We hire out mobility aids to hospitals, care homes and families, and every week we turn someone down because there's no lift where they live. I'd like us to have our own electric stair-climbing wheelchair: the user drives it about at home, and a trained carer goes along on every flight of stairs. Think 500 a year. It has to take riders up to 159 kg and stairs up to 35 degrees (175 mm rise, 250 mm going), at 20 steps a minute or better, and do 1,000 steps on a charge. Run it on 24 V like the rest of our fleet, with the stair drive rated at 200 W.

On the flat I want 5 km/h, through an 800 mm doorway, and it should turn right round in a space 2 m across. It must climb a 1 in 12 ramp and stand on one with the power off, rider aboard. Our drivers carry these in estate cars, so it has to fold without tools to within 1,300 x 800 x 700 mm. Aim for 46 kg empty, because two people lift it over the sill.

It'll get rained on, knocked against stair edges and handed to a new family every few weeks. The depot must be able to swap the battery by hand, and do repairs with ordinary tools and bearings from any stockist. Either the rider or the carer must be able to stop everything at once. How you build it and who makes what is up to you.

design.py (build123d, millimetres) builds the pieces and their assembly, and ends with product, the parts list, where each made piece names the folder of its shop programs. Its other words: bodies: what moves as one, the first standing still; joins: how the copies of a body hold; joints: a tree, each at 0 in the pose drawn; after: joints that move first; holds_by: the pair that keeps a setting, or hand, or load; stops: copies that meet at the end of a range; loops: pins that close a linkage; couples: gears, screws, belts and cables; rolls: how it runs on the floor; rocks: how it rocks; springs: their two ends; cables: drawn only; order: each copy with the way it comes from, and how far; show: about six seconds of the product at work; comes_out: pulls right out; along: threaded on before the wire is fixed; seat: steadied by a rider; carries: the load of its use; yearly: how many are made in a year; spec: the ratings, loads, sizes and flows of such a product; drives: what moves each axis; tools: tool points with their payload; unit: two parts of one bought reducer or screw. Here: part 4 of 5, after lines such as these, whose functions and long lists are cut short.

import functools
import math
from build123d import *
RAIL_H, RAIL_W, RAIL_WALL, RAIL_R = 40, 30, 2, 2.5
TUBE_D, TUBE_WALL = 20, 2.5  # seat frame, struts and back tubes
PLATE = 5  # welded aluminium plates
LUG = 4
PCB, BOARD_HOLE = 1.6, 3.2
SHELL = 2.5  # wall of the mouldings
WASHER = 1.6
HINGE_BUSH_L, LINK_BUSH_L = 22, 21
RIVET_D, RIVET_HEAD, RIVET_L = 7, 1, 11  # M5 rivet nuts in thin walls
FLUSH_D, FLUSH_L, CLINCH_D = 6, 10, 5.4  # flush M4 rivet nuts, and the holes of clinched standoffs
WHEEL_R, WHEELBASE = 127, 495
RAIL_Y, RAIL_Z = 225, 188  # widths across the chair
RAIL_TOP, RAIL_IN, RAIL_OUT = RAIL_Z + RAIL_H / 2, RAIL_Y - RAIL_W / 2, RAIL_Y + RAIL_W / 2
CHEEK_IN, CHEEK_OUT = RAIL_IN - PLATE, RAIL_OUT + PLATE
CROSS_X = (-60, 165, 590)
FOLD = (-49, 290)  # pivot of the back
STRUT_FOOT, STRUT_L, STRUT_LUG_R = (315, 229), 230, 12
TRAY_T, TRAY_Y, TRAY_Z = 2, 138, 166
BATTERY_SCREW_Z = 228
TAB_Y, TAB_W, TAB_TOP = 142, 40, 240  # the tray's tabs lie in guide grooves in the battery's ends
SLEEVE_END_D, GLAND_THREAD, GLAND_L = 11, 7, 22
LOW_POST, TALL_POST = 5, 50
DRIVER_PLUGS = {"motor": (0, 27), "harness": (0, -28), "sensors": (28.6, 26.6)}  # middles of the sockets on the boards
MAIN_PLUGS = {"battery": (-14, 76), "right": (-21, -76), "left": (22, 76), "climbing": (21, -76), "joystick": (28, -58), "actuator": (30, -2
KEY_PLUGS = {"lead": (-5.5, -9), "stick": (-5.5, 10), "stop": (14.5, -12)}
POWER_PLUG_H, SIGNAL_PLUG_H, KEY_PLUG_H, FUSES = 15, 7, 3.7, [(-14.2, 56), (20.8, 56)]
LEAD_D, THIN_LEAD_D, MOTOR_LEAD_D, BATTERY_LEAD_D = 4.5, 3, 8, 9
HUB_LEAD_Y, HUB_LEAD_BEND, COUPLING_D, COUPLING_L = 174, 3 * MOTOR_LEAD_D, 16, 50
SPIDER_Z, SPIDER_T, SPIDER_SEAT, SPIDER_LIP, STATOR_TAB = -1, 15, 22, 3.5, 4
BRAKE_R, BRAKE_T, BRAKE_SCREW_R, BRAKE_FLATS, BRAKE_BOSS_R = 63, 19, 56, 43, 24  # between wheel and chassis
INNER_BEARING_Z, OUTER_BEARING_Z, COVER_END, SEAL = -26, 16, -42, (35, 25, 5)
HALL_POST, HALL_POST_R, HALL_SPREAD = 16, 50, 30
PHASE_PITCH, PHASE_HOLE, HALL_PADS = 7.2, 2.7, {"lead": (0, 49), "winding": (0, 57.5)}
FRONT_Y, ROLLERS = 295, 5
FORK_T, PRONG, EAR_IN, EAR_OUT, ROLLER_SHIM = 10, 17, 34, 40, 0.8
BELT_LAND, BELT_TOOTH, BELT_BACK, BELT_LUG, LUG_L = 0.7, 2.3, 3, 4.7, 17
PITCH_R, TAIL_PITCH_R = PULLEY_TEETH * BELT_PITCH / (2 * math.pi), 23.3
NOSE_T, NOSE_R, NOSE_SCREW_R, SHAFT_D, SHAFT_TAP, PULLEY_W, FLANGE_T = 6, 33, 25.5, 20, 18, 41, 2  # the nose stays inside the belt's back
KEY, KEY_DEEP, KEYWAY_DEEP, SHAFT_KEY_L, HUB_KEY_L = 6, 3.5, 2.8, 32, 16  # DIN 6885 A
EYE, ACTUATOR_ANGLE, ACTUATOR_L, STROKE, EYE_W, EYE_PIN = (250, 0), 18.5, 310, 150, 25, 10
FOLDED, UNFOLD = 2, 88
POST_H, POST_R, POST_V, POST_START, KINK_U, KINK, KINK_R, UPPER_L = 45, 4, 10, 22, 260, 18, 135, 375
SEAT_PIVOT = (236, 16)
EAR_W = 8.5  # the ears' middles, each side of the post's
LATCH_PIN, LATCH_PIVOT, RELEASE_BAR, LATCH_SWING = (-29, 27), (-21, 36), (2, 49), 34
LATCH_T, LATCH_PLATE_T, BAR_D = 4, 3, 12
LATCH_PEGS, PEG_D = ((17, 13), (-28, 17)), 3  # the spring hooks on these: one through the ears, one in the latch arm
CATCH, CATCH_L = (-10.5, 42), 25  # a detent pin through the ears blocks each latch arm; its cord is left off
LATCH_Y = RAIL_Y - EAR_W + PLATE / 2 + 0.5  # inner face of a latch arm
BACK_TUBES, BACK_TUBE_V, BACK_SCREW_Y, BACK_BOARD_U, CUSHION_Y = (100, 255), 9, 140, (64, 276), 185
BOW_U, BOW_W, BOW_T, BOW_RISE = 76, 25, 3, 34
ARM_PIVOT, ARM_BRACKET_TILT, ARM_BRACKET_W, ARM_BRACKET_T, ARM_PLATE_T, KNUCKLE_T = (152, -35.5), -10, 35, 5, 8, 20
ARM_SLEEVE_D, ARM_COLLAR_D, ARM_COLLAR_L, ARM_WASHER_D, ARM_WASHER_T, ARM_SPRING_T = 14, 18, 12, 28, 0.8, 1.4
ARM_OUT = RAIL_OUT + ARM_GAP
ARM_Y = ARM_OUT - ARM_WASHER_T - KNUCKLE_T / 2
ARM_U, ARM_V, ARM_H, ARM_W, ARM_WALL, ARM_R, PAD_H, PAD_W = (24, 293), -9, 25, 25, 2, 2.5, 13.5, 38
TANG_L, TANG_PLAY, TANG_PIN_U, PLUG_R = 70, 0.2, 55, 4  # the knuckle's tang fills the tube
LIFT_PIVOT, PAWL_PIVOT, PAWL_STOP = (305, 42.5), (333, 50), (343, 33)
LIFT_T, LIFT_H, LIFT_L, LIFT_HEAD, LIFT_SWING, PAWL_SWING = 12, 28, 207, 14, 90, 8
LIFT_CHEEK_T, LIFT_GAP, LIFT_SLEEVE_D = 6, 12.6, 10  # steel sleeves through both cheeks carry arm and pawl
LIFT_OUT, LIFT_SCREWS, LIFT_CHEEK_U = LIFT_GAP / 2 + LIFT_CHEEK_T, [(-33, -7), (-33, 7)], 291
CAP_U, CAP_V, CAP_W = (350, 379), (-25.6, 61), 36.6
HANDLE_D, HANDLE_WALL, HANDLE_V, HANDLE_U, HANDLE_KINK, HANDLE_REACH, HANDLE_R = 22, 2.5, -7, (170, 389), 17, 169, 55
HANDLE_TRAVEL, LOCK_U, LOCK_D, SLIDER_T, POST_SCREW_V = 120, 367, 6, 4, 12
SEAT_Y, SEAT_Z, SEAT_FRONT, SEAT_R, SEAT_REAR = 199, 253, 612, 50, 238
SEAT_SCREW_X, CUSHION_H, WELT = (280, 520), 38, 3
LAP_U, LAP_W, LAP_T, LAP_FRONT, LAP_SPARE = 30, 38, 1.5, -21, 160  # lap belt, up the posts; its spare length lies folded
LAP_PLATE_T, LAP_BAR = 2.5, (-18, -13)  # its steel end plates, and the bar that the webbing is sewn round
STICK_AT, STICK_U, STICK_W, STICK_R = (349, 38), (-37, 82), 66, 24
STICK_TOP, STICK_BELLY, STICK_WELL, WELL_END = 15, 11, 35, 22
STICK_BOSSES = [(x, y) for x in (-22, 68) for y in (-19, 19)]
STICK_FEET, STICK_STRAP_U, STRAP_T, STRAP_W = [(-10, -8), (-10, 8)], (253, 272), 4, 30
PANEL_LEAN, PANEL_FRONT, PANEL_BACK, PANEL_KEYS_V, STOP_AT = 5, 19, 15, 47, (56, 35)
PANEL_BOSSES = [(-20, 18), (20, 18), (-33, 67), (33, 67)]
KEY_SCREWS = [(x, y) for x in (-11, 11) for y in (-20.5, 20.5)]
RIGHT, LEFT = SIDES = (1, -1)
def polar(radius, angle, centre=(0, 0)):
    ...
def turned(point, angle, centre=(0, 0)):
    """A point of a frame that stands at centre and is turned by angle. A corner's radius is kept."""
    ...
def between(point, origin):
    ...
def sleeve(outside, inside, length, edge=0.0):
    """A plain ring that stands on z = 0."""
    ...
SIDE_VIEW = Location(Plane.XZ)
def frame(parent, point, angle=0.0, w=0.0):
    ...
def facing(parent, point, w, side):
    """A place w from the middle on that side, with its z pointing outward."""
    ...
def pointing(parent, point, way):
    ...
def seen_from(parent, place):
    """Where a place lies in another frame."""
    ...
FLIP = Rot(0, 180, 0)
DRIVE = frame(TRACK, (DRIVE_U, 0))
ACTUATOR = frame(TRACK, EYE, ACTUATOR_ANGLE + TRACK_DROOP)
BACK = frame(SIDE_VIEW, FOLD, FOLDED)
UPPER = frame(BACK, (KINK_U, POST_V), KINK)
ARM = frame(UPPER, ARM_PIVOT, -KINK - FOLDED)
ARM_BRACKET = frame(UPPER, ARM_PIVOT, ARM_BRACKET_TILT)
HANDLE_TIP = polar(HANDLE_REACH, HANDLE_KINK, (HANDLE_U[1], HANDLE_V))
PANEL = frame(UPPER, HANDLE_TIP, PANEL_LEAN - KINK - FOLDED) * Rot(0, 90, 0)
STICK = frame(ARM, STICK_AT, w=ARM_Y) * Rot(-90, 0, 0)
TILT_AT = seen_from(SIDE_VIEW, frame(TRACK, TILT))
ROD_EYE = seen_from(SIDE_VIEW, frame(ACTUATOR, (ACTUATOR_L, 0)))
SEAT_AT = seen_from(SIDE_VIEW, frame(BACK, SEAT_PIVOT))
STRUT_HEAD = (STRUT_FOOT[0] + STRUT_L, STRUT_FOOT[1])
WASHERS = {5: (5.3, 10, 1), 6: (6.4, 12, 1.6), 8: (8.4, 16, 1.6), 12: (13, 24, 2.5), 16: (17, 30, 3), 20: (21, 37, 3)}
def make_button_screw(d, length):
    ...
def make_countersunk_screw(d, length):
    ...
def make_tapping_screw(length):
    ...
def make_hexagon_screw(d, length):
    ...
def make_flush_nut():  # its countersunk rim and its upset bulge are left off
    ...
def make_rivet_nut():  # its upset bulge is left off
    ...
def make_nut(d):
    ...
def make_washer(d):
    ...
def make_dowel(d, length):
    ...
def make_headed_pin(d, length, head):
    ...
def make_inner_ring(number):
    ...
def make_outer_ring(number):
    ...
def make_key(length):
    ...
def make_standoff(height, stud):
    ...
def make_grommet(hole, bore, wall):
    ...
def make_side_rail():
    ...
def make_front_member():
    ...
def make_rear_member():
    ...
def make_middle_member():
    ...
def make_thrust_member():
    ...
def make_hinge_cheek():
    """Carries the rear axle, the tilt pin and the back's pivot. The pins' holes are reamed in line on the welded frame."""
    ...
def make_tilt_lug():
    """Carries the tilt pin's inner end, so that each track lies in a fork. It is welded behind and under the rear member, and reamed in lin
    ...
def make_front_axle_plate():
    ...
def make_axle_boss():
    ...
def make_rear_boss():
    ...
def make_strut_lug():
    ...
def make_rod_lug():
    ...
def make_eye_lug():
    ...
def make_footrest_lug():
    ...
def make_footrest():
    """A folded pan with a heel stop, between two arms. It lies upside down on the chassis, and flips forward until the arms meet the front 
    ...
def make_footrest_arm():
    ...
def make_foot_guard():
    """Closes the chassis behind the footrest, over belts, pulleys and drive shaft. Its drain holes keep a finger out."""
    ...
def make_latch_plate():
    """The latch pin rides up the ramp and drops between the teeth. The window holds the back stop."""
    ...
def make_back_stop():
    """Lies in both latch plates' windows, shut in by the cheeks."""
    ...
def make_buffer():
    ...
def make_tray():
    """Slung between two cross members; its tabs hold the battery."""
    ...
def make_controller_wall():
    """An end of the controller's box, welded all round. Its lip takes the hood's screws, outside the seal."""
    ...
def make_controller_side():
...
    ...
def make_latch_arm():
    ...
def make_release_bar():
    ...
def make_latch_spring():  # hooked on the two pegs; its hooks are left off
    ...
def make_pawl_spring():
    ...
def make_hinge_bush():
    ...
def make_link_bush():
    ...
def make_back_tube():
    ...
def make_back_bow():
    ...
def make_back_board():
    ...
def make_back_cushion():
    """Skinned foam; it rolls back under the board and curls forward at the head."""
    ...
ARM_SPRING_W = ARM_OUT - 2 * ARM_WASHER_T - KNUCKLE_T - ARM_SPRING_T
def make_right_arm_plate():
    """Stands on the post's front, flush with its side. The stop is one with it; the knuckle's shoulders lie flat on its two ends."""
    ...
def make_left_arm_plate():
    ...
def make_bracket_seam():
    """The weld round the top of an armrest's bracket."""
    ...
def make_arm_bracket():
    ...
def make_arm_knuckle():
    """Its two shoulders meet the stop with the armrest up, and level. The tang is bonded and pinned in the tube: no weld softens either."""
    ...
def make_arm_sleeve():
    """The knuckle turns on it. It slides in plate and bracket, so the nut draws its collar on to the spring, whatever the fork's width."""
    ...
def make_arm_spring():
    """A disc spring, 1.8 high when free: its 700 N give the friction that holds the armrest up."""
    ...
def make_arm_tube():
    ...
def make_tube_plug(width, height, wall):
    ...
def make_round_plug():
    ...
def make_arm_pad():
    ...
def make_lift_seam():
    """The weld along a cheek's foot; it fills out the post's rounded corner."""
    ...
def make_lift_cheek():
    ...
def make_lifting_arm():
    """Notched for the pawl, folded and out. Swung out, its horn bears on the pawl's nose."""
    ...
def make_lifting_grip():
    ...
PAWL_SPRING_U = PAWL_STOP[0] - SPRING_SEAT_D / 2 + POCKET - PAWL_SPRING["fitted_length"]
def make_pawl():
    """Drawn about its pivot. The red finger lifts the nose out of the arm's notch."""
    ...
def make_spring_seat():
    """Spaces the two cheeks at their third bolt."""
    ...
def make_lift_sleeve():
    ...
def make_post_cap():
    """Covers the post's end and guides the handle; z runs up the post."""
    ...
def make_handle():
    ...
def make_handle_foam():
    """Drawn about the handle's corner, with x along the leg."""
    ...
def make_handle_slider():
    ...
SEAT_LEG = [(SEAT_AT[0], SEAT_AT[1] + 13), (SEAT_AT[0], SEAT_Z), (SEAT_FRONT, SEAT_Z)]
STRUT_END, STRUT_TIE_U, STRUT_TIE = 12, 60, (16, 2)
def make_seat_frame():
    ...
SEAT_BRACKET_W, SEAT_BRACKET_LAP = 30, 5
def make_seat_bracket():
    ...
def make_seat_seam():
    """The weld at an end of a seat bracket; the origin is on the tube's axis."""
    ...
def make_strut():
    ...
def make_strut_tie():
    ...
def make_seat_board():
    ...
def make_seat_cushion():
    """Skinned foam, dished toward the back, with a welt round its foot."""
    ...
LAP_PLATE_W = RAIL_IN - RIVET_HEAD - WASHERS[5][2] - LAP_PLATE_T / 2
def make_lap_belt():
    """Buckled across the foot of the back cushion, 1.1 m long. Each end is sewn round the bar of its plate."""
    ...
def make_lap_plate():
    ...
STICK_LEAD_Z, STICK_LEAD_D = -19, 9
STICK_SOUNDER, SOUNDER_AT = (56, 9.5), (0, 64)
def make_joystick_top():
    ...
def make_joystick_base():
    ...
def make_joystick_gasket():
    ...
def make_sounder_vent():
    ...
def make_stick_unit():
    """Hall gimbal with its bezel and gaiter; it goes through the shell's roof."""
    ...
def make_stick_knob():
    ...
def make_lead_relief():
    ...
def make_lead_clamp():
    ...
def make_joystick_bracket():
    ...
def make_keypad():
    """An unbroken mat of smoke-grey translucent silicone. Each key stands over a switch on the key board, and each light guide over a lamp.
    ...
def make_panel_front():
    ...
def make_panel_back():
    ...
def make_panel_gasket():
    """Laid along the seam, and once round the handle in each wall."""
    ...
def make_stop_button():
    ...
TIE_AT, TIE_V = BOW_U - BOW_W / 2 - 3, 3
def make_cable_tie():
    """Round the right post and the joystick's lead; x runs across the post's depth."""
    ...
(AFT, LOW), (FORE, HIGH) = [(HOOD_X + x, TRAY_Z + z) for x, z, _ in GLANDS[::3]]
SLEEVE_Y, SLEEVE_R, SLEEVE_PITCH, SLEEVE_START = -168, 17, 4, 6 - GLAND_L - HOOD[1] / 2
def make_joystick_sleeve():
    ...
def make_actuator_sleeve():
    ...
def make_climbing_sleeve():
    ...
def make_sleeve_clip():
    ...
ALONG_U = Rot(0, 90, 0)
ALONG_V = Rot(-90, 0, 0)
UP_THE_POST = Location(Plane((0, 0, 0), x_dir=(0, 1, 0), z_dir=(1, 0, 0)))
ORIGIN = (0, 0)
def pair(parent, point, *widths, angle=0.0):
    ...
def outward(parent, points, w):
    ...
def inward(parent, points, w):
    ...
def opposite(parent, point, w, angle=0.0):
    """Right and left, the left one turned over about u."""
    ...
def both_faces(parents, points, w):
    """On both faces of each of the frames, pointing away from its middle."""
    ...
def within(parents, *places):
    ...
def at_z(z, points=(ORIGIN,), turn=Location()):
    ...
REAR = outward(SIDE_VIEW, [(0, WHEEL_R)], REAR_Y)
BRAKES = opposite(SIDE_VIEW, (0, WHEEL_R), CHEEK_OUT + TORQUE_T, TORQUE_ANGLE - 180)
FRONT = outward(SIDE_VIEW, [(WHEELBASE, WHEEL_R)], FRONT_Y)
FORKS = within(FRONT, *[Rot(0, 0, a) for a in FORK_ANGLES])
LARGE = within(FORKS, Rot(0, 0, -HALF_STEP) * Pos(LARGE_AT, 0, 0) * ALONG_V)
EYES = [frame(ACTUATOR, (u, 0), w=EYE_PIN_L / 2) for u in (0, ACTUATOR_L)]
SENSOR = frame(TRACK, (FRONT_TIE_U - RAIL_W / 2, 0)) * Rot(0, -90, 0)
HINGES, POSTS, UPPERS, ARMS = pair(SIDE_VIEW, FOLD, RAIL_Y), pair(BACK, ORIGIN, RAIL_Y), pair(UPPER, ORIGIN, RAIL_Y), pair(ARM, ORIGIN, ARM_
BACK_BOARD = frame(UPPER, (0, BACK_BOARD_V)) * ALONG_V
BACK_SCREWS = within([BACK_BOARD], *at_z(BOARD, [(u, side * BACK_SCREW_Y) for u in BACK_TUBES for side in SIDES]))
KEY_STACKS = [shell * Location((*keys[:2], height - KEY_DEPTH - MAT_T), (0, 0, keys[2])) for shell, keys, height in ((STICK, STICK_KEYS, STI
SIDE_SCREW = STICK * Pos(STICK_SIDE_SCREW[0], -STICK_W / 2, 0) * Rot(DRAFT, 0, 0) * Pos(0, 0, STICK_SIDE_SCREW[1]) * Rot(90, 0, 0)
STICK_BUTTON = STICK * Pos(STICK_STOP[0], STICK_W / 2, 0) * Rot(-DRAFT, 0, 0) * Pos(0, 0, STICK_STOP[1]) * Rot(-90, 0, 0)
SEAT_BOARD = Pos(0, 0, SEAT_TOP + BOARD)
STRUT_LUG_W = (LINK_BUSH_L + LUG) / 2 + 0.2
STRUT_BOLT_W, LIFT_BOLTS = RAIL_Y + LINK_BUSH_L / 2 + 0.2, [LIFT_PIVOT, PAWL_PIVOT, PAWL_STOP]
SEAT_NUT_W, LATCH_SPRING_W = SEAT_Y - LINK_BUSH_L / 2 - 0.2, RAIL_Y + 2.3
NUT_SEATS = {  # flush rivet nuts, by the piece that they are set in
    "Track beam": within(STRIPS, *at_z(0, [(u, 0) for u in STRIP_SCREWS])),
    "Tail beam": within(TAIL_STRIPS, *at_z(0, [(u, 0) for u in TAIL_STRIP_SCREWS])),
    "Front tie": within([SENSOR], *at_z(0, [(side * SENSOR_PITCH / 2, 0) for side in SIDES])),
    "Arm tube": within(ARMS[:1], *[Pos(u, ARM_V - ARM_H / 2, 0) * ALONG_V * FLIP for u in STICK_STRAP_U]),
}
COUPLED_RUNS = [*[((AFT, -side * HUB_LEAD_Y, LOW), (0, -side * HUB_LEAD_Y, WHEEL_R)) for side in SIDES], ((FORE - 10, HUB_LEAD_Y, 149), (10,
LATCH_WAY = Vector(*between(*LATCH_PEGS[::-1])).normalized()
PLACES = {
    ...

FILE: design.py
    "Pulley end plate": outward(DRIVE, [ORIGIN], SHAFT_END),
    "Pulley screw": outward(DRIVE, [ORIGIN], SHAFT_END + FLANGE_T),
    **dict.fromkeys(("Actuator case", "Actuator motor", "Actuator rod"), [ACTUATOR]),
    "Clevis pin": EYES,
    "Pin clip": within(EYES, *at_z(-EYE_PIN_L - 1.22)),
    "Step sensor": [SENSOR],
    "Sensor screw": within(NUT_SEATS["Front tie"], *at_z(3)),
    # back frame
    "Right post": POSTS[:1],
    "Left post": POSTS[1:],
    "Post grommet": inward(BACK, [POST_LEAD_AT], RAIL_IN)[1:],
    "Post sleeve": outward(BACK, [SEAT_PIVOT], RAIL_IN),
    "Hinge ear": pair(BACK, ORIGIN, RAIL_Y + EAR_W, RAIL_Y - EAR_W),
    "Hinge bush": within(POSTS, *at_z(-HINGE_BUSH_L / 2)),
    "Fold washer": outward(SIDE_VIEW, [FOLD], CHEEK_OUT),
    "Fold bolt": outward(SIDE_VIEW, [FOLD], CHEEK_OUT + WASHER),
    "Fold nut": inward(SIDE_VIEW, [FOLD], CHEEK_IN),
    "Latch arm": pair(BACK, ORIGIN, LATCH_Y + LATCH_T / 2),
    "Latch pin": outward(BACK, [LATCH_PIN], RAIL_IN),
    "Latch pivot": outward(BACK, [LATCH_PIVOT], RAIL_Y - EAR_W - PLATE / 2),
    "Ear peg": outward(BACK, LATCH_PEGS[:1], RAIL_Y - EAR_W - PLATE / 2),
    "Latch peg": outward(BACK, LATCH_PEGS[1:], LATCH_Y + 1),
    "Latch spring": [pointing(place, LATCH_WAY * PEG_D / 2, LATCH_WAY) for place in pair(BACK, LATCH_PEGS[0], LATCH_SPRING_W)],
    "Release bar": [frame(BACK, RELEASE_BAR)],
    "Release bar screw": outward(BACK, [RELEASE_BAR], LATCH_Y + LATCH_T),
    "Catch pin": outward(BACK, [CATCH], RAIL_Y + EAR_W + PLATE / 2),
    "Back tube": [frame(UPPER, (u, BACK_TUBE_V)) for u in BACK_TUBES],
    "Back bow": [frame(UPPER, (BOW_U, POST_H / 2))],
    "Back board": [BACK_BOARD],
    "Back board washer": BACK_SCREWS,
    "Back board screw": within(BACK_SCREWS, *at_z(WASHERS[5][2])),
    "Back cushion": [UPPER],
    "Cable tie": within(UPPERS[:1], Pos(TIE_AT, 0, 0) * UP_THE_POST),
    # armrests
    **{f"{hand} arm plate": [facing(UPPER, ARM_PIVOT, RAIL_OUT, side)] for hand, side in zip(("Right", "Left"), SIDES)},
    "Arm bracket": outward(ARM_BRACKET, [ORIGIN], RAIL_OUT),
    "Bracket seam": outward(ARM_BRACKET, [ORIGIN], RAIL_OUT),
    "Arm knuckle": ARMS,
    "Tang pin": within(ARMS, Pos(TANG_PIN_U, ARM_V - 12, 0) * ALONG_V),
    "Arm washer": both_faces(ARMS, [ORIGIN], KNUCKLE_T / 2),
    **dict.fromkeys(("Arm sleeve", "Arm spring"), outward(ARM, [ORIGIN], ARM_SPRING_W)),

    "Arm bolt washer": outward(ARM, [ORIGIN], ARM_OUT + ARM_BRACKET_T) + inward(ARM, [ORIGIN], ARM_SPRING_W - ARM_COLLAR_L),
    "Arm bolt": outward(ARM, [ORIGIN], ARM_OUT + ARM_BRACKET_T + WASHER),
    "Arm nut": inward(ARM, [ORIGIN], ARM_SPRING_W - ARM_COLLAR_L - WASHER),
    "Arm tube": within(ARMS, Pos(0, ARM_V, 0)),
    "Arm plug": within(ARMS, Pos(ARM_U[1], ARM_V, 0) * ALONG_U),
    "Arm pad": within(ARMS, Pos(0, ARM_V + ARM_H / 2, 0) * ALONG_V),
    # lifting grips and handle
    "Lift cheek": pair(UPPER, ORIGIN, RAIL_Y + (LIFT_GAP + LIFT_CHEEK_T) / 2, RAIL_Y - (LIFT_GAP + LIFT_CHEEK_T) / 2),
    "Lift seam": [place * turn for place in pair(UPPER, ((LIFT_CHEEK_U + CAP_U[0]) / 2, 0), RAIL_Y) for turn in (Location(), FLIP)],
    **dict.fromkeys(("Lifting arm", "Lifting grip"), pair(UPPER, LIFT_PIVOT, RAIL_Y)),
    "Lifting arm screw": outward(frame(UPPER, LIFT_PIVOT), LIFT_SCREWS, RAIL_Y + LIFT_T / 2),
    "Pawl": pair(UPPER, PAWL_PIVOT, RAIL_Y),
    "Pawl spring": within(pair(UPPER, (PAWL_SPRING_U, PAWL_STOP[1]), RAIL_Y), ALONG_U),
    "Spring seat": pair(UPPER, PAWL_STOP, RAIL_Y),
    "Lift sleeve": outward(UPPER, LIFT_BOLTS[:2], RAIL_Y - LIFT_OUT),
    "Lift washer": both_faces(UPPERS, LIFT_BOLTS, LIFT_OUT),
    "Lift bolt": outward(UPPER, LIFT_BOLTS, RAIL_Y + LIFT_OUT + WASHER),
    "Lift nut": inward(UPPER, LIFT_BOLTS, RAIL_Y - LIFT_OUT - WASHER),
    "Post cap": within(UPPERS, Pos(CAP_U[0], 0, 0) * UP_THE_POST),
    "Post cap screw": within(UPPERS, Pos(CAP_SCREW_U, CAP_V[0] + 0.05, 0) * ALONG_V * FLIP),
    "Handle": [UPPER],
    "Handle foam": opposite(UPPER, HANDLE_TIP, RAIL_Y, HANDLE_KINK),
    "Handle slider": within(UPPERS, Pos(HANDLE_U[0], HANDLE_V, 0) * UP_THE_POST),
    "Handle stop screw": inward(UPPER, [(u, POST_SCREW_V) for u in STOP_SCREWS_U], RAIL_IN),
    "Lock pin": outward(UPPER, [(LOCK_U, HANDLE_V)], RAIL_Y + CAP_W / 2 - 0.1),
    # seat
    "Seat frame": [SIDE_VIEW],
    "Seat bracket": pair(SIDE_VIEW, STRUT_HEAD, SEAT_Y + (TUBE_D + PLATE) / 2, angle=180),
    "Seat seam": within(outward(SIDE_VIEW, [(STRUT_HEAD[0], SEAT_Z)], SEAT_Y), *[Rot(0, 0, angle) * Pos(SEAT_BRACKET_W / 2, 0, 0) for angle in (0, 180)]),
    "Strut": pair(SIDE_VIEW, STRUT_FOOT, RAIL_Y),
    "Round plug": within(pair(SIDE_VIEW, STRUT_FOOT, RAIL_Y), Pos(-STRUT_END, 0, 0) * ALONG_U * FLIP, Pos(STRUT_L + STRUT_END, 0, 0) * ALONG_U) + within(pair(SIDE_VIEW, SEAT_LEG[0], SEAT_Y), ALONG_V),
    "Strut tie": [frame(SIDE_VIEW, (STRUT_FOOT[0] + STRUT_TIE_U, STRUT_FOOT[1]))],
    "Link bush": outward(SIDE_VIEW, [STRUT_FOOT, STRUT_HEAD], RAIL_Y - LINK_BUSH_L / 2) + outward(SIDE_VIEW, [SEAT_AT], SEAT_Y - LINK_BUSH_L / 2),
    "Strut foot bolt": outward(SIDE_VIEW, [STRUT_FOOT], STRUT_BOLT_W + LUG),
    "Strut foot nut": inward(SIDE_VIEW, [STRUT_FOOT], RAIL_Y - STRUT_LUG_W - LUG / 2),
    "Strut head washer": outward(SIDE_VIEW, [STRUT_HEAD], STRUT_BOLT_W),
    "Strut head bolt": outward(SIDE_VIEW, [STRUT_HEAD], STRUT_BOLT_W + WASHER),
    "Strut head nut": inward(SIDE_VIEW, [STRUT_HEAD], SEAT_Y + TUBE_D / 2),
    "Seat washer": outward(SIDE_VIEW, [SEAT_AT], RAIL_OUT) + inward(SIDE_VIEW, [SEAT_AT], SEAT_NUT_W),
    "Seat bolt": outward(SIDE_VIEW, [SEAT_AT], RAIL_OUT + WASHER),
    "Seat nut": inward(SIDE_VIEW, [SEAT_AT], SEAT_NUT_W - WASHER),
    **dict.fromkeys(("Seat board", "Seat cushion"), [SEAT_BOARD]),
    "Seat board screw": within([SEAT_BOARD], *at_z(0, [(x, side * SEAT_Y) for x in SEAT_SCREW_X for side in SIDES])),
    "Lap belt": [frame(UPPER, (LAP_U, 0))],
    "Lap belt plate": pair(UPPER, (LAP_U, 0), LAP_PLATE_W),
    "Lap belt washer": inward(UPPER, [(LAP_U, 0)], RAIL_IN - RIVET_HEAD),
    "Lap belt screw": inward(UPPER, [(LAP_U, 0)], LAP_PLATE_W - LAP_PLATE_T / 2),
    # joystick and carer's panel
    "Joystick bracket": ARMS[:1],
    "Joystick bracket screw": within(NUT_SEATS["Arm tube"], *at_z(STRAP_T)),
    **dict.fromkeys(("Joystick base", "Joystick top", "Joystick gasket"), [STICK]),
    "Sounder vent": [STICK * Pos(*STICK_SOUNDER, SHELL - STICK_BELLY), PANEL * Pos(*SOUNDER_AT, SHELL - PANEL_BACK)],
    **dict.fromkeys(("Stick unit", "Stick knob"), within([STICK], *at_z(STICK_TOP))),
    "Joystick foot screw": within([STICK], *at_z(-STICK_WELL - STRAP_T, STICK_FEET, FLIP)),
    "Lead relief": within([STICK], Pos(STICK_U[0] + 0.6, 0, STICK_LEAD_Z) * ALONG_U * FLIP),
    **dict.fromkeys(("Lead clamp", "Lead clamp screw"), [SIDE_SCREW]),
    "Lead clamp nut": within([SIDE_SCREW], *at_z(-SHELL - 1, turn=FLIP)),
    "Keypad": KEY_STACKS,
    "Key board": within(KEY_STACKS, *at_z(-PCB)),
    "Key board screw": within(KEY_STACKS, *at_z(-PCB, KEY_SCREWS, FLIP)),
    "Shell screw": within([STICK], *at_z(-SHELL, STICK_BOSSES, FLIP)) + within([PANEL], *at_z(-SHELL, PANEL_BOSSES, FLIP)),
    **dict.fromkeys(("Panel front", "Panel back", "Panel gasket"), [PANEL]),
    "Panel screw": within([PANEL], *at_z(-PANEL_BACK, turn=FLIP)),
    "Stop button": [STICK_BUTTON, PANEL * Pos(*STOP_AT, PANEL_FRONT)],
}


def placed(name, piece):
    return [place * piece for place in PLACES[name]]


if __name__ == "__main__":
    assembly = Compound(children=[
        *placed("Side rail", make_side_rail()),  # Side rail
        *placed("Rear member", make_rear_member()),  # Rear member
        *placed("Middle member", make_middle_member()),  # Middle member
        *placed("Front member", make_front_member()),  # Front member
        *placed("Thrust member", make_thrust_member()),  # Thrust member
        *placed("Hinge cheek", make_hinge_cheek()),  # Hinge cheek
        *placed("Tilt lug", make_tilt_lug()),  # Tilt lug
        *placed("Front axle plate", make_front_axle_plate()),  # Front axle plate
        *placed("Axle boss", make_axle_boss()),  # Axle boss
        *placed("Rear boss", make_rear_boss()),  # Rear boss
        *placed("Strut lug", make_strut_lug()),  # Strut lug
        *placed("Rod lug", make_rod_lug()),  # Rod lug
        *placed("Foot guard", make_foot_guard()),  # Foot guard
        *placed("Footrest lug", make_footrest_lug()),  # Footrest lug
        *placed("Footrest", make_footrest()),  # Footrest
        *placed("Footrest arm", make_footrest_arm()),  # Footrest arm
        *placed("Footrest washer", make_washer(8)),  # Footrest washer
        *placed("Footrest bolt", make_button_screw(8, 25)),  # Footrest bolt
        *placed("Footrest nut", make_nut(8)),  # Footrest nut
        *placed("Latch plate", make_latch_plate()),  # Latch plate
        *placed("Back stop", make_back_stop()),  # Back stop
        *placed("Latch plate dowel", make_dowel(8, 40)),  # Latch plate dowel
        *placed("Latch plate washer", make_washer(6)),  # Latch plate washer
        *placed("Latch plate screw", make_button_screw(6, 10)),  # Latch plate screw
        *placed("Buffer", make_buffer()),  # Buffer
        *placed("Rail plug", make_tube_plug(RAIL_W, RAIL_H, RAIL_WALL)),  # Rail plug
        *placed("Tray", make_tray()),  # Tray
        *placed("Rivet nut", make_rivet_nut()),  # Rivet nut
        *placed("Tray screw", make_button_screw(5, 12)),  # Tray screw
        *placed("Battery", make_battery()),  # Battery
        *placed("Battery plug", make_battery_plug()),  # Battery plug
        *placed("Charging cap", make_charging_cap()),  # Charging cap
        *placed("Battery thumb screw", make_thumb_screw()),  # Battery thumb screw
        *placed("Flush nut", make_flush_nut()),  # Flush nut
        *placed("Lead coupling", make_lead_coupling()),  # Lead coupling
        *placed("Controller wall", make_controller_wall()),  # Controller wall
        *placed("Controller side", make_controller_side()),  # Controller side
        *placed("Controller hood", make_controller_hood()),  # Controller hood
        *placed("Hood gasket", make_hood_gasket()),  # Hood gasket
        *placed("Hood nut", make_clinch_nut()),  # Hood nut
        *placed("Hood screw", make_button_screw(4, 8)),  # Hood screw
        *placed("Power gland", make_gland(16, BATTERY_LEAD_D)),  # Power gland
        *placed("Conduit gland", make_gland(16, 5, SLEEVE_END_D)),  # Conduit gland
        *placed("Signal gland", make_gland(12, THIN_LEAD_D)),  # Signal gland
        *placed("Large gland nut", make_gland_nut(16)),  # Large gland nut
        *placed("Small gland nut", make_gland_nut(12)),  # Small gland nut
        *placed("Low standoff", make_low_standoff()),  # Low standoff
        *placed("Driver board", make_driver_board()),  # Driver board
        *placed("Tall standoff", make_standoff(TALL_POST, 5)),  # Tall standoff
        *placed("Driver screw", make_button_screw(3, 6)),  # Driver screw
        *placed("Main board", make_main_board()),  # Main board
        *placed("Main board screw", make_button_screw(3, 6)),  # Main board screw
        *placed("Joystick sleeve", make_joystick_sleeve()),  # Joystick sleeve
        *placed("Actuator sleeve", make_actuator_sleeve()),  # Actuator sleeve
        *placed("Climbing sleeve", make_climbing_sleeve()),  # Climbing sleeve
        *placed("Sleeve clip", make_sleeve_clip()),  # Sleeve clip
        *placed("Tyre", make_tyre()),  # Tyre
        *placed("Hub shell", make_hub_shell()),  # Hub shell
        *placed("Hub cover", make_hub_cover()),  # Hub cover
        *placed("Hub axle", make_hub_axle()),  # Hub axle
        *placed("Axle potting", make_axle_potting()),  # Axle potting
        *placed("Stator core", make_stator_core()),  # Stator core
        *placed("Stator winding", make_stator_winding()),  # Stator winding
        *placed("Magnet ring", make_magnet_ring()),  # Magnet ring
        *placed("Stator spider", make_stator_spider()),  # Stator spider
        *placed("Spider key", make_key(HUB_KEY_L)),  # Spider key
        *placed("Hub brake", make_hub_brake()),  # Hub brake
        *placed("Hub brake disc", make_hub_brake_disc()),  # Hub brake disc
        *placed("Brake lever", make_brake_lever()),  # Brake lever
        *placed("Brake screw", make_button_screw(5, 20)),  # Brake screw
        *placed("Torque plate", make_torque_plate()),  # Torque plate
        *placed("Torque pin", make_dowel(8, 16)),  # Torque pin
        *placed("Hall standoff", make_standoff(HALL_POST, 6)),  # Hall standoff
        *placed("Hall board", make_hall_board()),  # Hall board
        *placed("Hall board screw", make_button_screw(3, 6)),  # Hall board screw
        *placed("Cover bearing inner ring", make_inner_ring(6005)),  # Cover bearing inner ring
        *placed("Cover bearing outer ring", make_outer_ring(6005)),  # Cover bearing outer ring
        *placed("Shell bearing inner ring", make_inner_ring(6002)),  # Shell bearing inner ring
        *placed("Shell bearing outer ring", make_outer_ring(6002)),  # Shell bearing outer ring
        *placed("Hub seal", sleeve(*SEAL)),  # Hub seal
        *placed("Hub cover screw", make_button_screw(4, 12)),  # Hub cover screw
        *placed("Wheel dome", make_wheel_dome()),  # Wheel dome
        *placed("Hub washer", make_washer(20)),  # Hub washer
        *placed("Hub nut", make_nut(20)),  # Hub nut
        *placed("Axle washer", make_washer(16)),  # Axle washer
        *placed("Axle nut", make_nut(16)),  # Axle nut
        *placed("Omni hub", make_omni_hub()),  # Omni hub
        *placed("Stub axle", make_stub_axle()),  # Stub axle
        *placed("Omni cap", make_omni_cap()),  # Omni cap
        *placed("Omni bearing inner ring", make_inner_ring(6002)),  # Omni bearing inner ring
        *placed("Omni bearing outer ring", make_outer_ring(6002)),  # Omni bearing outer ring
        *placed("Omni nut", make_nut(12)),  # Omni nut
        *placed("Hub plate", make_hub_plate()),  # Hub plate
        *placed("Roller fork", make_roller_fork()),  # Roller fork
        *placed("Fork screw", make_button_screw(5, 20)),  # Fork screw
        *placed("Fork tip screw", make_button_screw(4, 12)),  # Fork tip screw
        *placed("Omni cap screw", make_button_screw(4, 30)),  # Omni cap screw
        *placed("Large tread", make_large_tread()),  # Large tread
        *placed("Large core", make_large_core()),  # Large core
        *placed("Roller axle", make_roller_axle()),  # Roller axle
        *placed("Large roller bearing inner ring", make_inner_ring(608)),  # Large roller bearing inner ring
        *placed("Large roller bearing outer ring", make_outer_ring(608)),  # Large roller bearing outer ring
        *placed("Small tread", make_small_tread()),  # Small tread
        *placed("Small core", make_small_core()),  # Small core
        *placed("Roller spacer", make_roller_spacer()),  # Roller spacer
        *placed("Roller pin", make_dowel(6, 80)),  # Roller pin
        *placed("Roller shim", sleeve(8.5, 6.1, ROLLER_SHIM)),  # Roller shim
        *placed("Small roller bearing inner ring", make_inner_ring(696)),  # Small roller bearing inner ring
        *placed("Small roller bearing outer ring", make_outer_ring(696)),  # Small roller bearing outer ring
        *placed("Track beam", make_track_beam()),  # Track beam
        *placed("Track belt", make_track_belt()),  # Track belt
        *placed("Tail beam", make_tail_beam()),  # Tail beam
        *placed("Track plate", make_track_plate()),  # Track plate
        *placed("Scuff plate", make_scuff_plate()),  # Scuff plate
        *placed("Knee plate", make_knee_plate()),  # Knee plate
        *placed("Scuff screw", make_button_screw(4, 8)),  # Scuff screw
        *placed("Splice screw", make_button_screw(4, 8)),  # Splice screw
        *placed("Nose plate", make_nose_plate()),  # Nose plate
        *placed("Nose screw", make_countersunk_screw(5, 16)),  # Nose screw
        *placed("Actuator tie", make_actuator_tie()),  # Actuator tie
        *placed("Front tie", make_front_tie()),  # Front tie
        *placed("Eye lug", make_eye_lug()),  # Eye lug
        *placed("Slide strip", make_slide_strip()),  # Slide strip
        *placed("Tail strip", make_tail_strip()),  # Tail strip
        *placed("Strip screw", make_countersunk_screw(4, 12)),  # Strip screw
        *placed("Knee idler", make_knee_idler()),  # Knee idler
        *placed("Knee axle", make_knee_axle()),  # Knee axle
        *placed("Tail idler", make_tail_idler()),  # Tail idler
        *placed("Tail axle", make_tail_axle()),  # Tail axle
        *placed("Idler bearing inner ring", make_inner_ring(6001)),  # Idler bearing inner ring
        *placed("Idler bearing outer ring", make_outer_ring(6001)),  # Idler bearing outer ring
        *placed("Knee screw", make_button_screw(6, 12)),  # Knee screw
        *placed("Tension bracket", make_tension_bracket()),  # Tension bracket
        *placed("Tension bracket screw", make_button_screw(6, 8)),  # Tension bracket screw
        *placed("Jack screw", make_hexagon_screw(5, 35)),  # Jack screw
        *placed("Jack nut", make_nut(5)),  # Jack nut
        *placed("Hold-down roller", make_hold_down_roller()),  # Hold-down roller
        *placed("Tilt bush", make_tilt_bush()),  # Tilt bush
        *placed("Tilt spacer", make_tilt_spacer()),  # Tilt spacer
        *placed("Tilt pin", make_tilt_pin()),  # Tilt pin
        *placed("Tilt washer", make_washer(12)),  # Tilt washer
        *placed("Tilt nut", make_nut(12)),  # Tilt nut
        *placed("Tail roof", make_tail_roof()),  # Tail roof
        *placed("Tail cheek", make_tail_cheek()),  # Tail cheek
        *placed("Tail cover screw", make_button_screw(5, 6)),  # Tail cover screw
        *placed("Gearbox case", make_gearbox_case()),  # Gearbox case
        *placed("Worm wheel", make_worm_wheel()),  # Worm wheel
        *placed("Output gear", make_output_gear()),  # Output gear
        *placed("Climbing motor stator", make_climbing_motor_stator()),  # Climbing motor stator
        *placed("Climbing motor rotor", make_climbing_motor_rotor()),  # Climbing motor rotor
        *placed("Climbing motor brake", make_climbing_motor_brake()),  # Climbing motor brake
        *placed("Bearing housing", make_bearing_housing()),  # Bearing housing
        *placed("Shaft bearing inner ring", make_inner_ring(6004)),  # Shaft bearing inner ring
        *placed("Shaft bearing outer ring", make_outer_ring(6004)),  # Shaft bearing outer ring
        *placed("Drive shaft", make_drive_shaft()),  # Drive shaft
        *placed("Shaft key", make_key(SHAFT_KEY_L)),  # Shaft key
        *placed("Shaft spacer", make_shaft_spacer()),  # Shaft spacer
        *placed("Pulley flange", make_pulley_flange()),  # Pulley flange
        *placed("Drive pulley", make_drive_pulley()),  # Drive pulley
        *placed("Pulley end plate", make_pulley_end_plate()),  # Pulley end plate
        *placed("Pulley screw", make_button_screw(8, 16)),  # Pulley screw
        *placed("Actuator case", make_actuator_case()),  # Actuator case
        *placed("Actuator motor", make_actuator_motor()),  # Actuator motor
        *placed("Actuator rod", make_actuator_rod()),  # Actuator rod
        *placed("Clevis pin", make_clevis_pin()),  # Clevis pin
        *placed("Pin clip", make_pin_clip()),  # Pin clip
        *placed("Step sensor", make_step_sensor()),  # Step sensor
        *placed("Sensor screw", make_button_screw(4, 12)),  # Sensor screw
        *placed("Right post", make_right_post()),  # Right post
        *placed("Left post", make_left_post()),  # Left post
        *placed("Post grommet", make_grommet(POST_LEAD_HOLE, 8, RAIL_WALL)),  # Post grommet
        *placed("Post sleeve", make_post_sleeve()),  # Post sleeve
        *placed("Hinge ear", make_hinge_ear()),  # Hinge ear
        *placed("Hinge bush", make_hinge_bush()),  # Hinge bush
        *placed("Fold washer", make_washer(8)),  # Fold washer
        *placed("Fold bolt", make_button_screw(8, 55)),  # Fold bolt
        *placed("Fold nut", make_nut(8)),  # Fold nut
        *placed("Latch arm", make_latch_arm()),  # Latch arm
        *placed("Latch pin", make_dowel(8, 30)),  # Latch pin
        *placed("Latch pivot", make_dowel(4, 22)),  # Latch pivot
        *placed("Ear peg", make_dowel(PEG_D, 22)),  # Ear peg
        *placed("Latch peg", make_dowel(PEG_D, 10)),  # Latch peg
        *placed("Latch spring", make_latch_spring()),  # Latch spring
        *placed("Release bar", make_release_bar()),  # Release bar
        *placed("Release bar screw", make_button_screw(6, 12)),  # Release bar screw
        *placed("Catch pin", make_headed_pin(LOCK_D, CATCH_L, 11)),  # Catch pin
        *placed("Back tube", make_back_tube()),  # Back tube
        *placed("Back bow", make_back_bow()),  # Back bow
        *placed("Back board", make_back_board()),  # Back board
        *placed("Back board washer", make_washer(5)),  # Back board washer
        *placed("Back board screw", make_button_screw(5, 30)),  # Back board screw
        *placed("Back cushion", make_back_cushion()),  # Back cushion
        *placed("Cable tie", make_cable_tie()),  # Cable tie
        *placed("Right arm plate", make_right_arm_plate()),  # Right arm plate
        *placed("Left arm plate", make_left_arm_plate()),  # Left arm plate
        *placed("Arm bracket", make_arm_bracket()),  # Arm bracket
        *placed("Bracket seam", make_bracket_seam()),  # Bracket seam
        *placed("Arm knuckle", make_arm_knuckle()),  # Arm knuckle
        *placed("Tang pin", make_dowel(4, 24)),  # Tang pin
        *placed("Arm washer", sleeve(ARM_WASHER_D, ARM_SLEEVE_D + 0.2, ARM_WASHER_T)),  # Arm washer
        *placed("Arm sleeve", make_arm_sleeve()),  # Arm sleeve
        *placed("Arm spring", make_arm_spring()),  # Arm spring
        *placed("Arm bolt", make_button_screw(8, 55)),  # Arm bolt
        *placed("Arm bolt washer", make_washer(8)),  # Arm bolt washer
        *placed("Arm nut", make_nut(8)),  # Arm nut
        *placed("Arm tube", make_arm_tube()),  # Arm tube
        *placed("Arm plug", make_tube_plug(ARM_W, ARM_H, ARM_WALL)),  # Arm plug
        *placed("Arm pad", make_arm_pad()),  # Arm pad
        *placed("Lift cheek", make_lift_cheek()),  # Lift cheek
        *placed("Lift seam", make_lift_seam()),  # Lift seam
        *placed("Lifting arm", make_lifting_arm()),  # Lifting arm
        *placed("Lifting grip", make_lifting_grip()),  # Lifting grip
        *placed("Lifting arm screw", make_button_screw(4, 8)),  # Lifting arm screw
        *placed("Pawl", make_pawl()),  # Pawl
        *placed("Pawl spring", make_pawl_spring()),  # Pawl spring
        *placed("Spring seat", make_spring_seat()),  # Spring seat
        *placed("Lift sleeve", make_lift_sleeve()),  # Lift sleeve
        *placed("Lift washer", make_washer(6)),  # Lift washer
        *placed("Lift bolt", make_button_screw(6, 35)),  # Lift bolt
        *placed("Lift nut", make_nut(6)),  # Lift nut
        *placed("Post cap", make_post_cap()),  # Post cap
        *placed("Post cap screw", make_button_screw(4, 6)),  # Post cap screw
        *placed("Handle", make_handle()),  # Handle
        *placed("Handle foam", make_handle_foam()),  # Handle foam
        *placed("Handle slider", make_handle_slider()),  # Handle slider
        *placed("Handle stop screw", make_button_screw(4, 6)),  # Handle stop screw
        *placed("Lock pin", make_headed_pin(LOCK_D, 40, 11)),  # Lock pin
        *placed("Seat frame", make_seat_frame()),  # Seat frame

        *placed("Seat bracket", make_seat_bracket()),  # Seat bracket
        *placed("Seat seam", make_seat_seam()),  # Seat seam
        *placed("Strut", make_strut()),  # Strut
        *placed("Strut tie", make_strut_tie()),  # Strut tie
        *placed("Round plug", make_round_plug()),  # Round plug
        *placed("Link bush", make_link_bush()),  # Link bush
        *placed("Strut foot bolt", make_button_screw(8, 40)),  # Strut foot bolt
        *placed("Strut foot nut", make_nut(8)),  # Strut foot nut
        *placed("Strut head washer", make_washer(8)),  # Strut head washer
        *placed("Strut head bolt", make_button_screw(8, 40)),  # Strut head bolt
        *placed("Strut head nut", make_nut(8)),  # Strut head nut
        *placed("Seat washer", make_washer(8)),  # Seat washer
        *placed("Seat bolt", make_button_screw(8, 65)),  # Seat bolt
        *placed("Seat nut", make_nut(8)),  # Seat nut
        *placed("Seat board", make_seat_board()),  # Seat board
        *placed("Seat cushion", make_seat_cushion()),  # Seat cushion
        *placed("Seat board screw", make_countersunk_screw(5, 16)),  # Seat board screw
        *placed("Lap belt", make_lap_belt()),  # Lap belt
        *placed("Lap belt plate", make_lap_plate()),  # Lap belt plate
        *placed("Lap belt washer", make_washer(5)),  # Lap belt washer
        *placed("Lap belt screw", make_button_screw(5, 16)),  # Lap belt screw
        *placed("Joystick bracket", make_joystick_bracket()),  # Joystick bracket
        *placed("Joystick bracket screw", make_button_screw(4, 12)),  # Joystick bracket screw
        *placed("Joystick base", make_joystick_base()),  # Joystick base
        *placed("Joystick top", make_joystick_top()),  # Joystick top
        *placed("Joystick gasket", make_joystick_gasket()),  # Joystick gasket
        *placed("Sounder vent", make_sounder_vent()),  # Sounder vent
        *placed("Stick unit", make_stick_unit()),  # Stick unit
        *placed("Stick knob", make_stick_knob()),  # Stick knob
        *placed("Joystick foot screw", make_tapping_screw(13)),  # Joystick foot screw
        *placed("Lead relief", make_lead_relief()),  # Lead relief
        *placed("Lead clamp", make_lead_clamp()),  # Lead clamp
        *placed("Lead clamp screw", make_button_screw(6, 12)),  # Lead clamp screw
        *placed("Lead clamp nut", make_nut(6)),  # Lead clamp nut
        *placed("Keypad", make_keypad()),  # Keypad
        *placed("Key board", make_key_board()),  # Key board
        *placed("Key board screw", make_tapping_screw(9.5)),  # Key board screw
        *placed("Shell screw", make_tapping_screw(9.5)),  # Shell screw
        *placed("Panel front", make_panel_front()),  # Panel front
        *placed("Panel back", make_panel_back()),  # Panel back
        *placed("Panel gasket", make_panel_gasket()),  # Panel gasket
        *placed("Panel screw", make_tapping_screw(9.5)),  # Panel screw
        *placed("Stop button", make_stop_button()),  # Stop button
    ])


# ======== The product
ALLOY, SHEET, CASTING, STEEL, SHAFT_STEEL = "aluminium 6061-T6", "aluminium 5052-H32", "aluminium A356", "mild steel S235", "steel C45"
BLACK, GRAPHITE, RED, BRIGHT, PLASTIC, RUBBER = "#1b1c1e paint", "#3f444c paint", "#c8202c paint", "zinc steel", "#1e1f21 plastic", "#2b2b2c rubber"
HUB_STATOR = "frameless hub motor stator 156 x 22, 27 slots, 24 V 250 W, 19 N m"
FILLER = "TIG filler rod ER5356, 2.4 mm, laid as a fillet seam"
HUB_BRAKE = "thin spring-applied brake 30 N m, 24 V, 126 x 19, with latching hand release and its switch"
GEAR_MOTOR = "brushless gear motor 24 V 200 W 3000 rpm with Hall encoder, thermistor, worm and spur gearbox 80:1 and spring-applied brake 1 N m"
ACTUATOR_UNIT = "electric linear actuator 24 V, 6000 N, 5 mm/s, stroke 150, with limit switches and potentiometer"
STICK_UNIT = "two-axis Hall joystick 5 V, self-centring, with gaiter, panel seal and knob"
SEAM_TAPE = "self-adhesive closed-cell EPDM foam tape 2.5 x 1, cut to length"
LAP_BELT = "lap belt, 38 mm webbing, adjustable to 1100, with buckle and sewn-on steel end plates"
THREAD_PITCH = {3: 0.5, 4: 0.7, 5: 0.8, 6: 1, 12: 1.5, 16: 1.5}
HANDS = ("right", "left")
UP, DOWN, AHEAD, BEHIND, TO_RIGHT, TO_LEFT = (0, 0, 1), (0, 0, -1), (1, 0, 0), (-1, 0, 0), (0, -1, 0), (0, 1, 0)
OUT, IN = (TO_RIGHT, TO_LEFT), (TO_LEFT, TO_RIGHT)


def made(folder, material, finish, **more):
    return {"folder": folder, "material": material, "finish": finish, **more}


def bought(name, finish=None, **more):
    return {"bought": name, **({"finish": finish} if finish else {}), **more}


def tapped(d, start, run):
    return {"male": False, "d": d, "pitch": THREAD_PITCH[d], "from": list(start), "to": list(Vector(start) + Vector(run))}


def stud(d, length):
    return {**tapped(d, (0, 0, 0), (0, 0, -length)), "male": True}


def standoff_threads(height, length):
    return [stud(3, length), tapped(3, (0, 0, height), (0, 0, -min(height - 0.5, 7)))]


def each(*names):
    return [f"{name}-{k + 1}" for name in names for k in range(len(PLACES[name]))]


def share(k, parts, *names):
    """The k-th of so many equal shares of each piece's copies."""
    return [copy for name in names for copy in each(name)[k * len(PLACES[name]) // parts:(k + 1) * len(PLACES[name]) // parts]]


def on_side(k, *names):
    return share(k, 2, *names)


def nuts_in(*hosts):
    seats = [host for host, places in NUT_SEATS.items() for _ in places]
    return [copy for copy, host in zip(each("Flush nut"), seats) if host in hosts]


def place_of(copy):
    name, number = copy.rsplit("-", 1)
    return PLACES[name][int(number) - 1]


def spot(place, point=(0, 0, 0)):
    return [round(v, 4) for v in (place * Pos(*point)).position]


def way(place, direction=(0, 0, 1)):
    return [round(v, 6) + 0 for v in (place * Pos(*direction)).position - place.position]


def joined(many, few, how):
    """Shares the first copies out evenly among the second."""
    many, few = (each(names) if isinstance(names, str) else names for names in (many, few))
    return [[copy, few[k * len(few) // len(many)], how] for k, copy in enumerate(many)]


def seated(name, housings, shafts):
    return joined(f"{name} outer ring", housings, "press") + joined(f"{name} inner ring", shafts, "press")


def hinge(name, on, place, limits=None, axis=TO_RIGHT, **more):
    """A hinge that is named after the body it moves. About TO_RIGHT, angles count anticlockwise in side view."""
    return {"name": name, "type": "hinge", "on": on, "moves": name, "at": spot(place), "axis": list(axis), **({"range": limits} if limits else {}), **more}


def put(copies, direction=None, travel=60, **more):
    copies = [copies] if isinstance(copies, str) else list(copies)
    return {"put": copies, **({"from": list(direction), "travel": travel} if direction else {}), **more}


def fit(copies, travel=40, direction=(0, 0, 1)):
    """Each copy comes along its own axis; those that come the same way share a step."""
    ways = {}
    for copy in copies:
        ways.setdefault(tuple(way(place_of(copy), direction)), []).append(copy)
    return [put(names, direction, travel) for direction, names in ways.items()]


def group(name, *steps):
    return {"group": name, "steps": list(steps)}


def rings(name, number):
    return [f"{name} inner ring-{number}", f"{name} outer ring-{number}"]


def run(body, place, *corners):
    """Corners of a cable's way, on one body. A fourth number is the bend's radius."""
    return [(body, Vector(spot(place, corner[:3])), corner[3:]) for corner in corners]


def lead(d, *runs):
    """A cable along the runs; its bends have a radius of 3.2 diameters."""
    bodies, points, radii = zip(*(corner for corners in runs for corner in corners))
    legs = [(b - a).normalized() for a, b in zip(points, points[1:])]
    through = [(bodies[0], points[0], legs[0])]
    for body, point, radius, before, after in zip(bodies[1:], points[1:], radii[1:], legs, legs[1:]):
        reach = (radius[0] if radius else 3.2 * d) * math.tan(math.radians(before.get_angle(after)) / 2)
        through += [(body, point - before * reach, before), (body, point + after * reach, after)]
    through.append((bodies[-1], points[-1], legs[-1]))
    return {"d": d, "finish": "black rubber", "through": [[body, [round(v, 2) for v in point], [round(v, 4) for v in leg]] for body, point, leg in through]}


def looped(first, second):
    """One cable of two runs, which hangs in a free loop between them."""
    return first | {"through": first["through"] + second["through"]}


def on_chassis(*corners):
    return run("chassis", Location(), *corners)


def driver_plug(k, name):
    return run("chassis", PLACES["Driver board"][k], (*DRIVER_PLUGS[name], PCB + POWER_PLUG_H))


def main_plug(name, height=POWER_PLUG_H):
    return run("chassis", PLACES["Main board"][0], (*MAIN_PLUGS[name], PCB + height))


def key_plug(k, name):
    return run(("right armrest", "handle")[k], PLACES["Key board"][k], (*KEY_PLUGS[name], -KEY_PLUG_H))


def past(corners, beyond):
    """The point that lies so far on from the last corner."""
    return Vector(corners[-1]) + (Vector(corners[-1]) - Vector(corners[-2])).normalized() * beyond


def through_sleeve(corners, beyond):
    """From the hood outward, and on past the sleeve's end."""
    return on_chassis(*[(*corner, SLEEVE_R) for corner in corners[1:-1]], tuple(past(corners, beyond)))


def hub_leads(k):
    """Through the hollow axle to the Hall board, and from there to the winding. The brake's cores branch off at the coupling."""
    y, board, slot, bend = -SIDES[k], SPIDER_Z - HALL_POST, SPIDER_Z - 5, HUB_LEAD_BEND
    (top, axle), brake = COUPLED_RUNS[k], BRAKES[k]
    branch = (Vector(top) + Vector(axle)) / 2 + Vector(0, y * COUPLING_D / 2, 0)
    return [lead(MOTOR_LEAD_D, driver_plug(2 * k, "motor"), on_chassis((AFT, y * 88, LOW), (*top, bend), (*axle, bend)), run("chassis", REAR[k], (0, 0, slot, bend), (0, 31, slot, bend), (*HALL_PADS["lead"], board))),
            lead(3.6, run("chassis", REAR[k], (*HALL_PADS["winding"], board), (0, 61.5, board + 3.5))),
            lead(THIN_LEAD_D, run("chassis", brake, (*polar(BRAKE_R, SIDES[k] * 35), 12), (*polar(BRAKE_R + 16, SIDES[k] * 35), 12)), on_chassis((70, y * 196, 156), tuple(branch)))]


def round_the_fold(side):
    """A loop about the back's pivot, which neither tightens nor slackens as the back folds."""
    return run("back", BACK, (36, 8, side * 186), (-14, 2, side * 186)) + run("chassis", frame(SIDE_VIEW, FOLD), (-14, 2, side * 154))


def roller_steps(core, tread, bearings, k, axle=None):
    """Core, tread and a bearing from each end; a stepped axle or a spacer goes in before the second bearing."""
    ends = way(place_of(core)), way(place_of(core), DOWN)
    return [put(core), *([put(tread, ends[0], 80)] if tread else []), put(rings(bearings, 2 * k + 1), ends[0], 45), *([put(axle, ends[1], 90)] if axle else []), put(rings(bearings, 2 * k + 2), ends[1], 45)]


def omni_steps(k):
    """The ring is strung fork by roller, spread to take the last fork, and drawn together on the hub."""
    numbers, steps, spread = range(ROLLERS * k, ROLLERS * (k + 1)), [], 24
    large = {n: share(n, 2 * ROLLERS, "Large core", "Large tread", "Roller axle", "Large roller bearing inner ring", "Large roller bearing outer ring") for n in numbers}
    forks = {n: share(n, 2 * ROLLERS, "Roller fork", "Small core", "Small tread", "Roller pin", "Roller spacer", "Small roller bearing inner ring", "Small roller bearing outer ring", "Roller shim") for n in numbers}
    last = numbers[-1]
    spoke = {n: Vector(way(FORKS[n], AHEAD)) for n in numbers}
    shift = {copy: (spoke[n] - spoke[last]) * spread for n in numbers[:-1] for copy in forks[n]}
    shift |= {copy: (Vector(way(LARGE[n], AHEAD)) * math.cos(math.radians(HALF_STEP)) - spoke[last]) * spread for n in numbers for copy in large[n]}
    for n in numbers:
        steps += [group(f"large roller {n + 1}", *roller_steps(large[n][0], large[n][1], "Large roller bearing", n, large[n][2])),
                  put(f"@large roller {n + 1}", **({"path": [way(LARGE[n], (0, 0, 30)), way(FRONT[k], (0, 0, 80))]} if n != numbers[0] else {})),
                  group(f"fork {n + 1}", put(forks[n][0]), group(f"small roller {n + 1}", *roller_steps(forks[n][1], forks[n][2], "Small roller bearing", n, forks[n][4])), put(f"@small roller {n + 1}", spoke[n], 50), put(forks[n][-2:], spoke[n], 30), *fit([forks[n][3]], 90)),
                  put(f"@fork {n + 1}", way(LARGE[n]), 40) if n != last else put(f"@fork {n + 1}", spoke[n], 130, aside={copy: [round(v, 3) for v in move] for copy, move in shift.items()})]
    return [group(f"{HANDS[k]} omni wheel", *steps,
                  group(f"{HANDS[k]} omni hub", *roller_steps(f"Omni hub-{k + 1}", None, "Omni bearing", k)), put(f"@{HANDS[k]} omni hub", IN[k], 70),
                  *fit(on_side(k, "Hub plate")), *fit(on_side(k, "Fork screw", "Fork tip screw"))),
            put(f"Stub axle-{k + 1}", OUT[k], 80), *fit(on_side(k, "Axle washer"), 20), *fit(on_side(k, "Axle nut"), 16),
            put(f"@{HANDS[k]} omni wheel", OUT[k], 100), *fit(on_side(k, "Omni nut")), *fit(on_side(k, "Omni cap")), *fit(on_side(k, "Omni cap screw"))]


def hub_steps(k):
    n, hand = k + 1, HANDS[k]
    return [group(f"{hand} hub motor", put(f"Hub shell-{n}"), put(f"Magnet ring-{n}", IN[k]), put(rings("Shell bearing", n), IN[k]), put(f"Tyre-{n}", IN[k]),
                  group(f"{hand} stator", put(f"Hub axle-{n}"), *fit([f"Spider key-{n}"], 15, (0, 1, 0)), put(f"Stator spider-{n}", OUT[k]), put(on_side(k, "Stator core", "Stator winding"), IN[k]),
                        *fit(on_side(k, "Hall standoff")), *fit(on_side(k, "Hall board"), 40, DOWN), *fit(on_side(k, "Hall board screw")), put(f"Axle potting-{n}", in_place="poured")),
                  put(f"@{hand} stator", IN[k], 80),
                  group(f"{hand} hub cover", put(f"Hub cover-{n}"), put(rings("Cover bearing", n), OUT[k]), put(f"Hub seal-{n}", IN[k])),
                  put(f"@{hand} hub cover", IN[k], 110), *fit(on_side(k, "Hub cover screw")), put(f"Wheel dome-{n}", OUT[k]),
                  group(f"{hand} brake", put(f"Torque plate-{n}"), *fit([f"Torque pin-{n}"]), put(on_side(k, "Hub brake", "Hub brake disc", "Brake lever"), OUT[k]), *fit(on_side(k, "Brake screw"))), put(f"@{hand} brake", IN[k], 100)),
            put(f"@{hand} hub motor", OUT[k], 90), put(f"Hub washer-{n}", path=[[0, SIDES[k] * 16, 0], [0, 0, -80]]), put(f"Hub nut-{n}", path=[[0, SIDES[k] * 13, 0], [0, 0, -80]])]


def keys_steps(k):
    return [*fit([f"Keypad-{k + 1}"], 30, DOWN), *fit([f"Key board-{k + 1}"], 30, DOWN), *fit(on_side(k, "Key board screw"))]


def rearing(stroke):
    """The angle by which the tracks' nose, on a level floor, tips the chair back on its rear tyres."""
    eye, nose = (between(seen_from(SIDE_VIEW, place), TILT_AT) for place in (ACTUATOR, DRIVE))
    a, b = math.hypot(*eye), math.dist(ROD_EYE, TILT_AT)
    closed, opened = (math.degrees(math.acos((a * a + b * b - length ** 2) / (2 * a * b))) for length in (ACTUATOR_L, ACTUATOR_L + stroke))
    x, z = between(turned(nose, closed - opened, TILT_AT), (0, WHEEL_R))
    return round(max(0, math.degrees(math.asin((PITCH_R + BELT_BACK + BELT_LUG + 1 - WHEEL_R) / math.hypot(x, z)) - math.atan2(z, x))), 1)


def by_sides(name, ways=OUT, travel=60, only=slice(None)):
    return [put(on_side(k, name)[only], ways[k], travel) for k in (0, 1)]


OUTER, INNER = slice(0, 1), slice(1, 2)
POST_COPIES, ARM_PLATES, RAILS = each("Right post", "Left post"), each("Right arm plate", "Left arm plate"), each("Side rail")
UP_POST, BEHIND_POST = way(UPPER, AHEAD), way(UPPER, (0, 1, 0))
OPEN = {"back": UNFOLD}
UNCAUGHT = {f"{hand} catch pin": CATCH_L + 2 for hand in HANDS}  # both pins drawn out
REARING_STROKES = (8, 16, 25, 35)  # from the nose touching a level floor to a lean of 12 degrees; the laden chair balances at 14.5
ON_PAD, BESIDE_PAD, ON_POST = ARM_V + ARM_H / 2 + PAD_H + LEAD_D / 2 + 0.2, ARM_Y - (PAD_W + LEAD_D) / 2 - 0.2, RAIL_OUT + LEAD_D / 2 + 0.1
LEAD_BOW = 36  # the joystick's lead stands off the post by so much
LOOP_AT, LOOP_Y = (CROSS_X[1] + RAIL_W / 2 + 3, RAIL_Z - RAIL_H / 2 - 3), (-162, -125)  # the actuator's lead leaves the chassis here
CURLS = [(146 - 6.5 * k, v, w - RAIL_Y) for k, (v, w) in enumerate([(-10, -10), (10, -10), (10, 10), (-10, 10)] * 4)]

product = {
    "name": "Folding electric stair-climbing wheelchair",
    "yearly": 500,
    "pieces": {
        "Side rail": made("side_rail", ALLOY, BLACK),
        "Rear member": made("rear_member", ALLOY, BLACK),
        "Middle member": made("middle_member", ALLOY, BLACK),
        "Front member": made("front_member", ALLOY, BLACK),
        "Thrust member": made("thrust_member", ALLOY, BLACK),
        "Hinge cheek": made("hinge_cheek", ALLOY, BLACK),
        "Front axle plate": made("front_axle_plate", ALLOY, BLACK),
        "Axle boss": made("axle_boss", ALLOY, BLACK),
        "Rear boss": made("rear_boss", ALLOY, BLACK),
        "Strut lug": made("strut_lug", ALLOY, BLACK),
        "Rod lug": made("rod_lug", ALLOY, BLACK),
        "Foot guard": made("foot_guard", SHEET, BLACK),
        "Footrest lug": made("footrest_lug", ALLOY, BLACK),
        "Footrest": made("footrest", SHEET, BLACK),
        "Footrest arm": made("footrest_arm", ALLOY, BLACK),
        "Footrest washer": bought("NYLON M8"),
        "Footrest bolt": bought("ISO7380 M8x25", BRIGHT),
        "Footrest nut": bought("ISO7040 M8", BRIGHT),
        "Latch plate": made("latch_plate", "alloy steel 42CrMo4", "blackened steel"),
        "Back stop": made("back_stop", SHAFT_STEEL, "blackened steel"),
        "Latch plate dowel": bought("ISO2338 8x40"),
        "Latch plate washer": bought("ISO7089 M6", BRIGHT),
        "Latch plate screw": bought("ISO7380 M6x10", BRIGHT),
        "Buffer": bought("self-adhesive rubber buffer 20 x 11", RUBBER, material="rubber", grams=4),
        "Rail plug": bought("tube plug 40 x 30", PLASTIC, material="LDPE", grams=6),
        "Tray": made("tray", SHEET, BLACK),
        "Rivet nut": bought("blind rivet nut M5, flat head", BRIGHT, material="steel", grams=2, threads=[tapped(5, (0, 0, RIVET_HEAD), (0, 0, -RIVET_HEAD - RIVET_L))]),
        "Tray screw": bought("ISO7380 M5x12", BRIGHT),
        "Battery": bought("lithium-ion battery 24 V 22.5 Ah (7S, 540 Wh) with 50 A protection board, thermistor, WS24 socket and 3-pole XLR charging socket with drive inhibit", PLASTIC, material="ABS", grams=3100, threads=[tapped(6, (0, side * TAB_Y, BATTERY_SCREW_Z - TRAY_Z), (0, -side * 14, 0)) for side in SIDES]),
        "Battery plug": bought("WS24 circular plug, 4 poles of 25 A, two to each side of the battery", "chrome", material="zinc", grams=55),
        "Charging cap": bought("rubber sealing cap for an XLR socket", RUBBER, material="rubber", grams=3),
        "Battery thumb screw": bought("knurled thumb screw M6 x 12", PLASTIC, material="steel", grams=9, threads=[stud(6, 12)]),
        "Flush nut": bought("blind rivet nut M4, small countersunk head", BRIGHT, material="steel", grams=1, threads=[tapped(4, (0, 0, 0), (0, 0, -FLUSH_L))]),
        "Lead coupling": bought("sealed in-line motor connector, 3 power and 10 signal poles, 30 A", PLASTIC, material="PVC and brass", grams=22),
        "Controller wall": made("controller_wall", SHEET, BLACK),
        "Controller side": made("controller_side", SHEET, BLACK),
        "Controller hood": made("controller_hood", SHEET, BLACK),
        "Hood gasket": bought("self-adhesive closed-cell EPDM foam tape 8 x 3, cut to length", RUBBER, material="foam", grams=3, flexible=True),
        "Hood nut": bought("CLINCH M4", BRIGHT),
        "Hood screw": bought("ISO7380 M4x8", BRIGHT),
        "Power gland": bought("nylon cable gland M16 x 1.5, IP68, for 5 to 10 mm", PLASTIC, material="PA6", grams=6, threads=[stud(16, GLAND_THREAD)]),
        "Conduit gland": bought("nylon cable gland M16 x 1.5, IP68, for 4 to 8 mm, with a socket for conduit", PLASTIC, material="PA6", grams=6, threads=[stud(16, GLAND_THREAD)]),
        "Signal gland": bought("nylon cable gland M12 x 1.5, IP68, for 3 to 6.5 mm", PLASTIC, material="PA6", grams=3, threads=[stud(12, GLAND_THREAD)]),
        "Large gland nut": bought("nylon gland lock nut M16 x 1.5", PLASTIC, material="PA6", grams=1.5, threads=[tapped(16, (0, 0, 0), (0, 0, 5))]),
        "Small gland nut": bought("nylon gland lock nut M12 x 1.5", PLASTIC, material="PA6", grams=1, threads=[tapped(12, (0, 0, 0), (0, 0, 5))]),
        "Low standoff": bought("self-clinching blind standoff M3 x 7 for a 5.4 hole", BRIGHT, material="steel", grams=1, threads=[tapped(3, (0, 0, TRAY_T + LOW_POST), (0, 0, -LOW_POST))]),
        "Driver board": made("driver_board", "FR4", "green"),
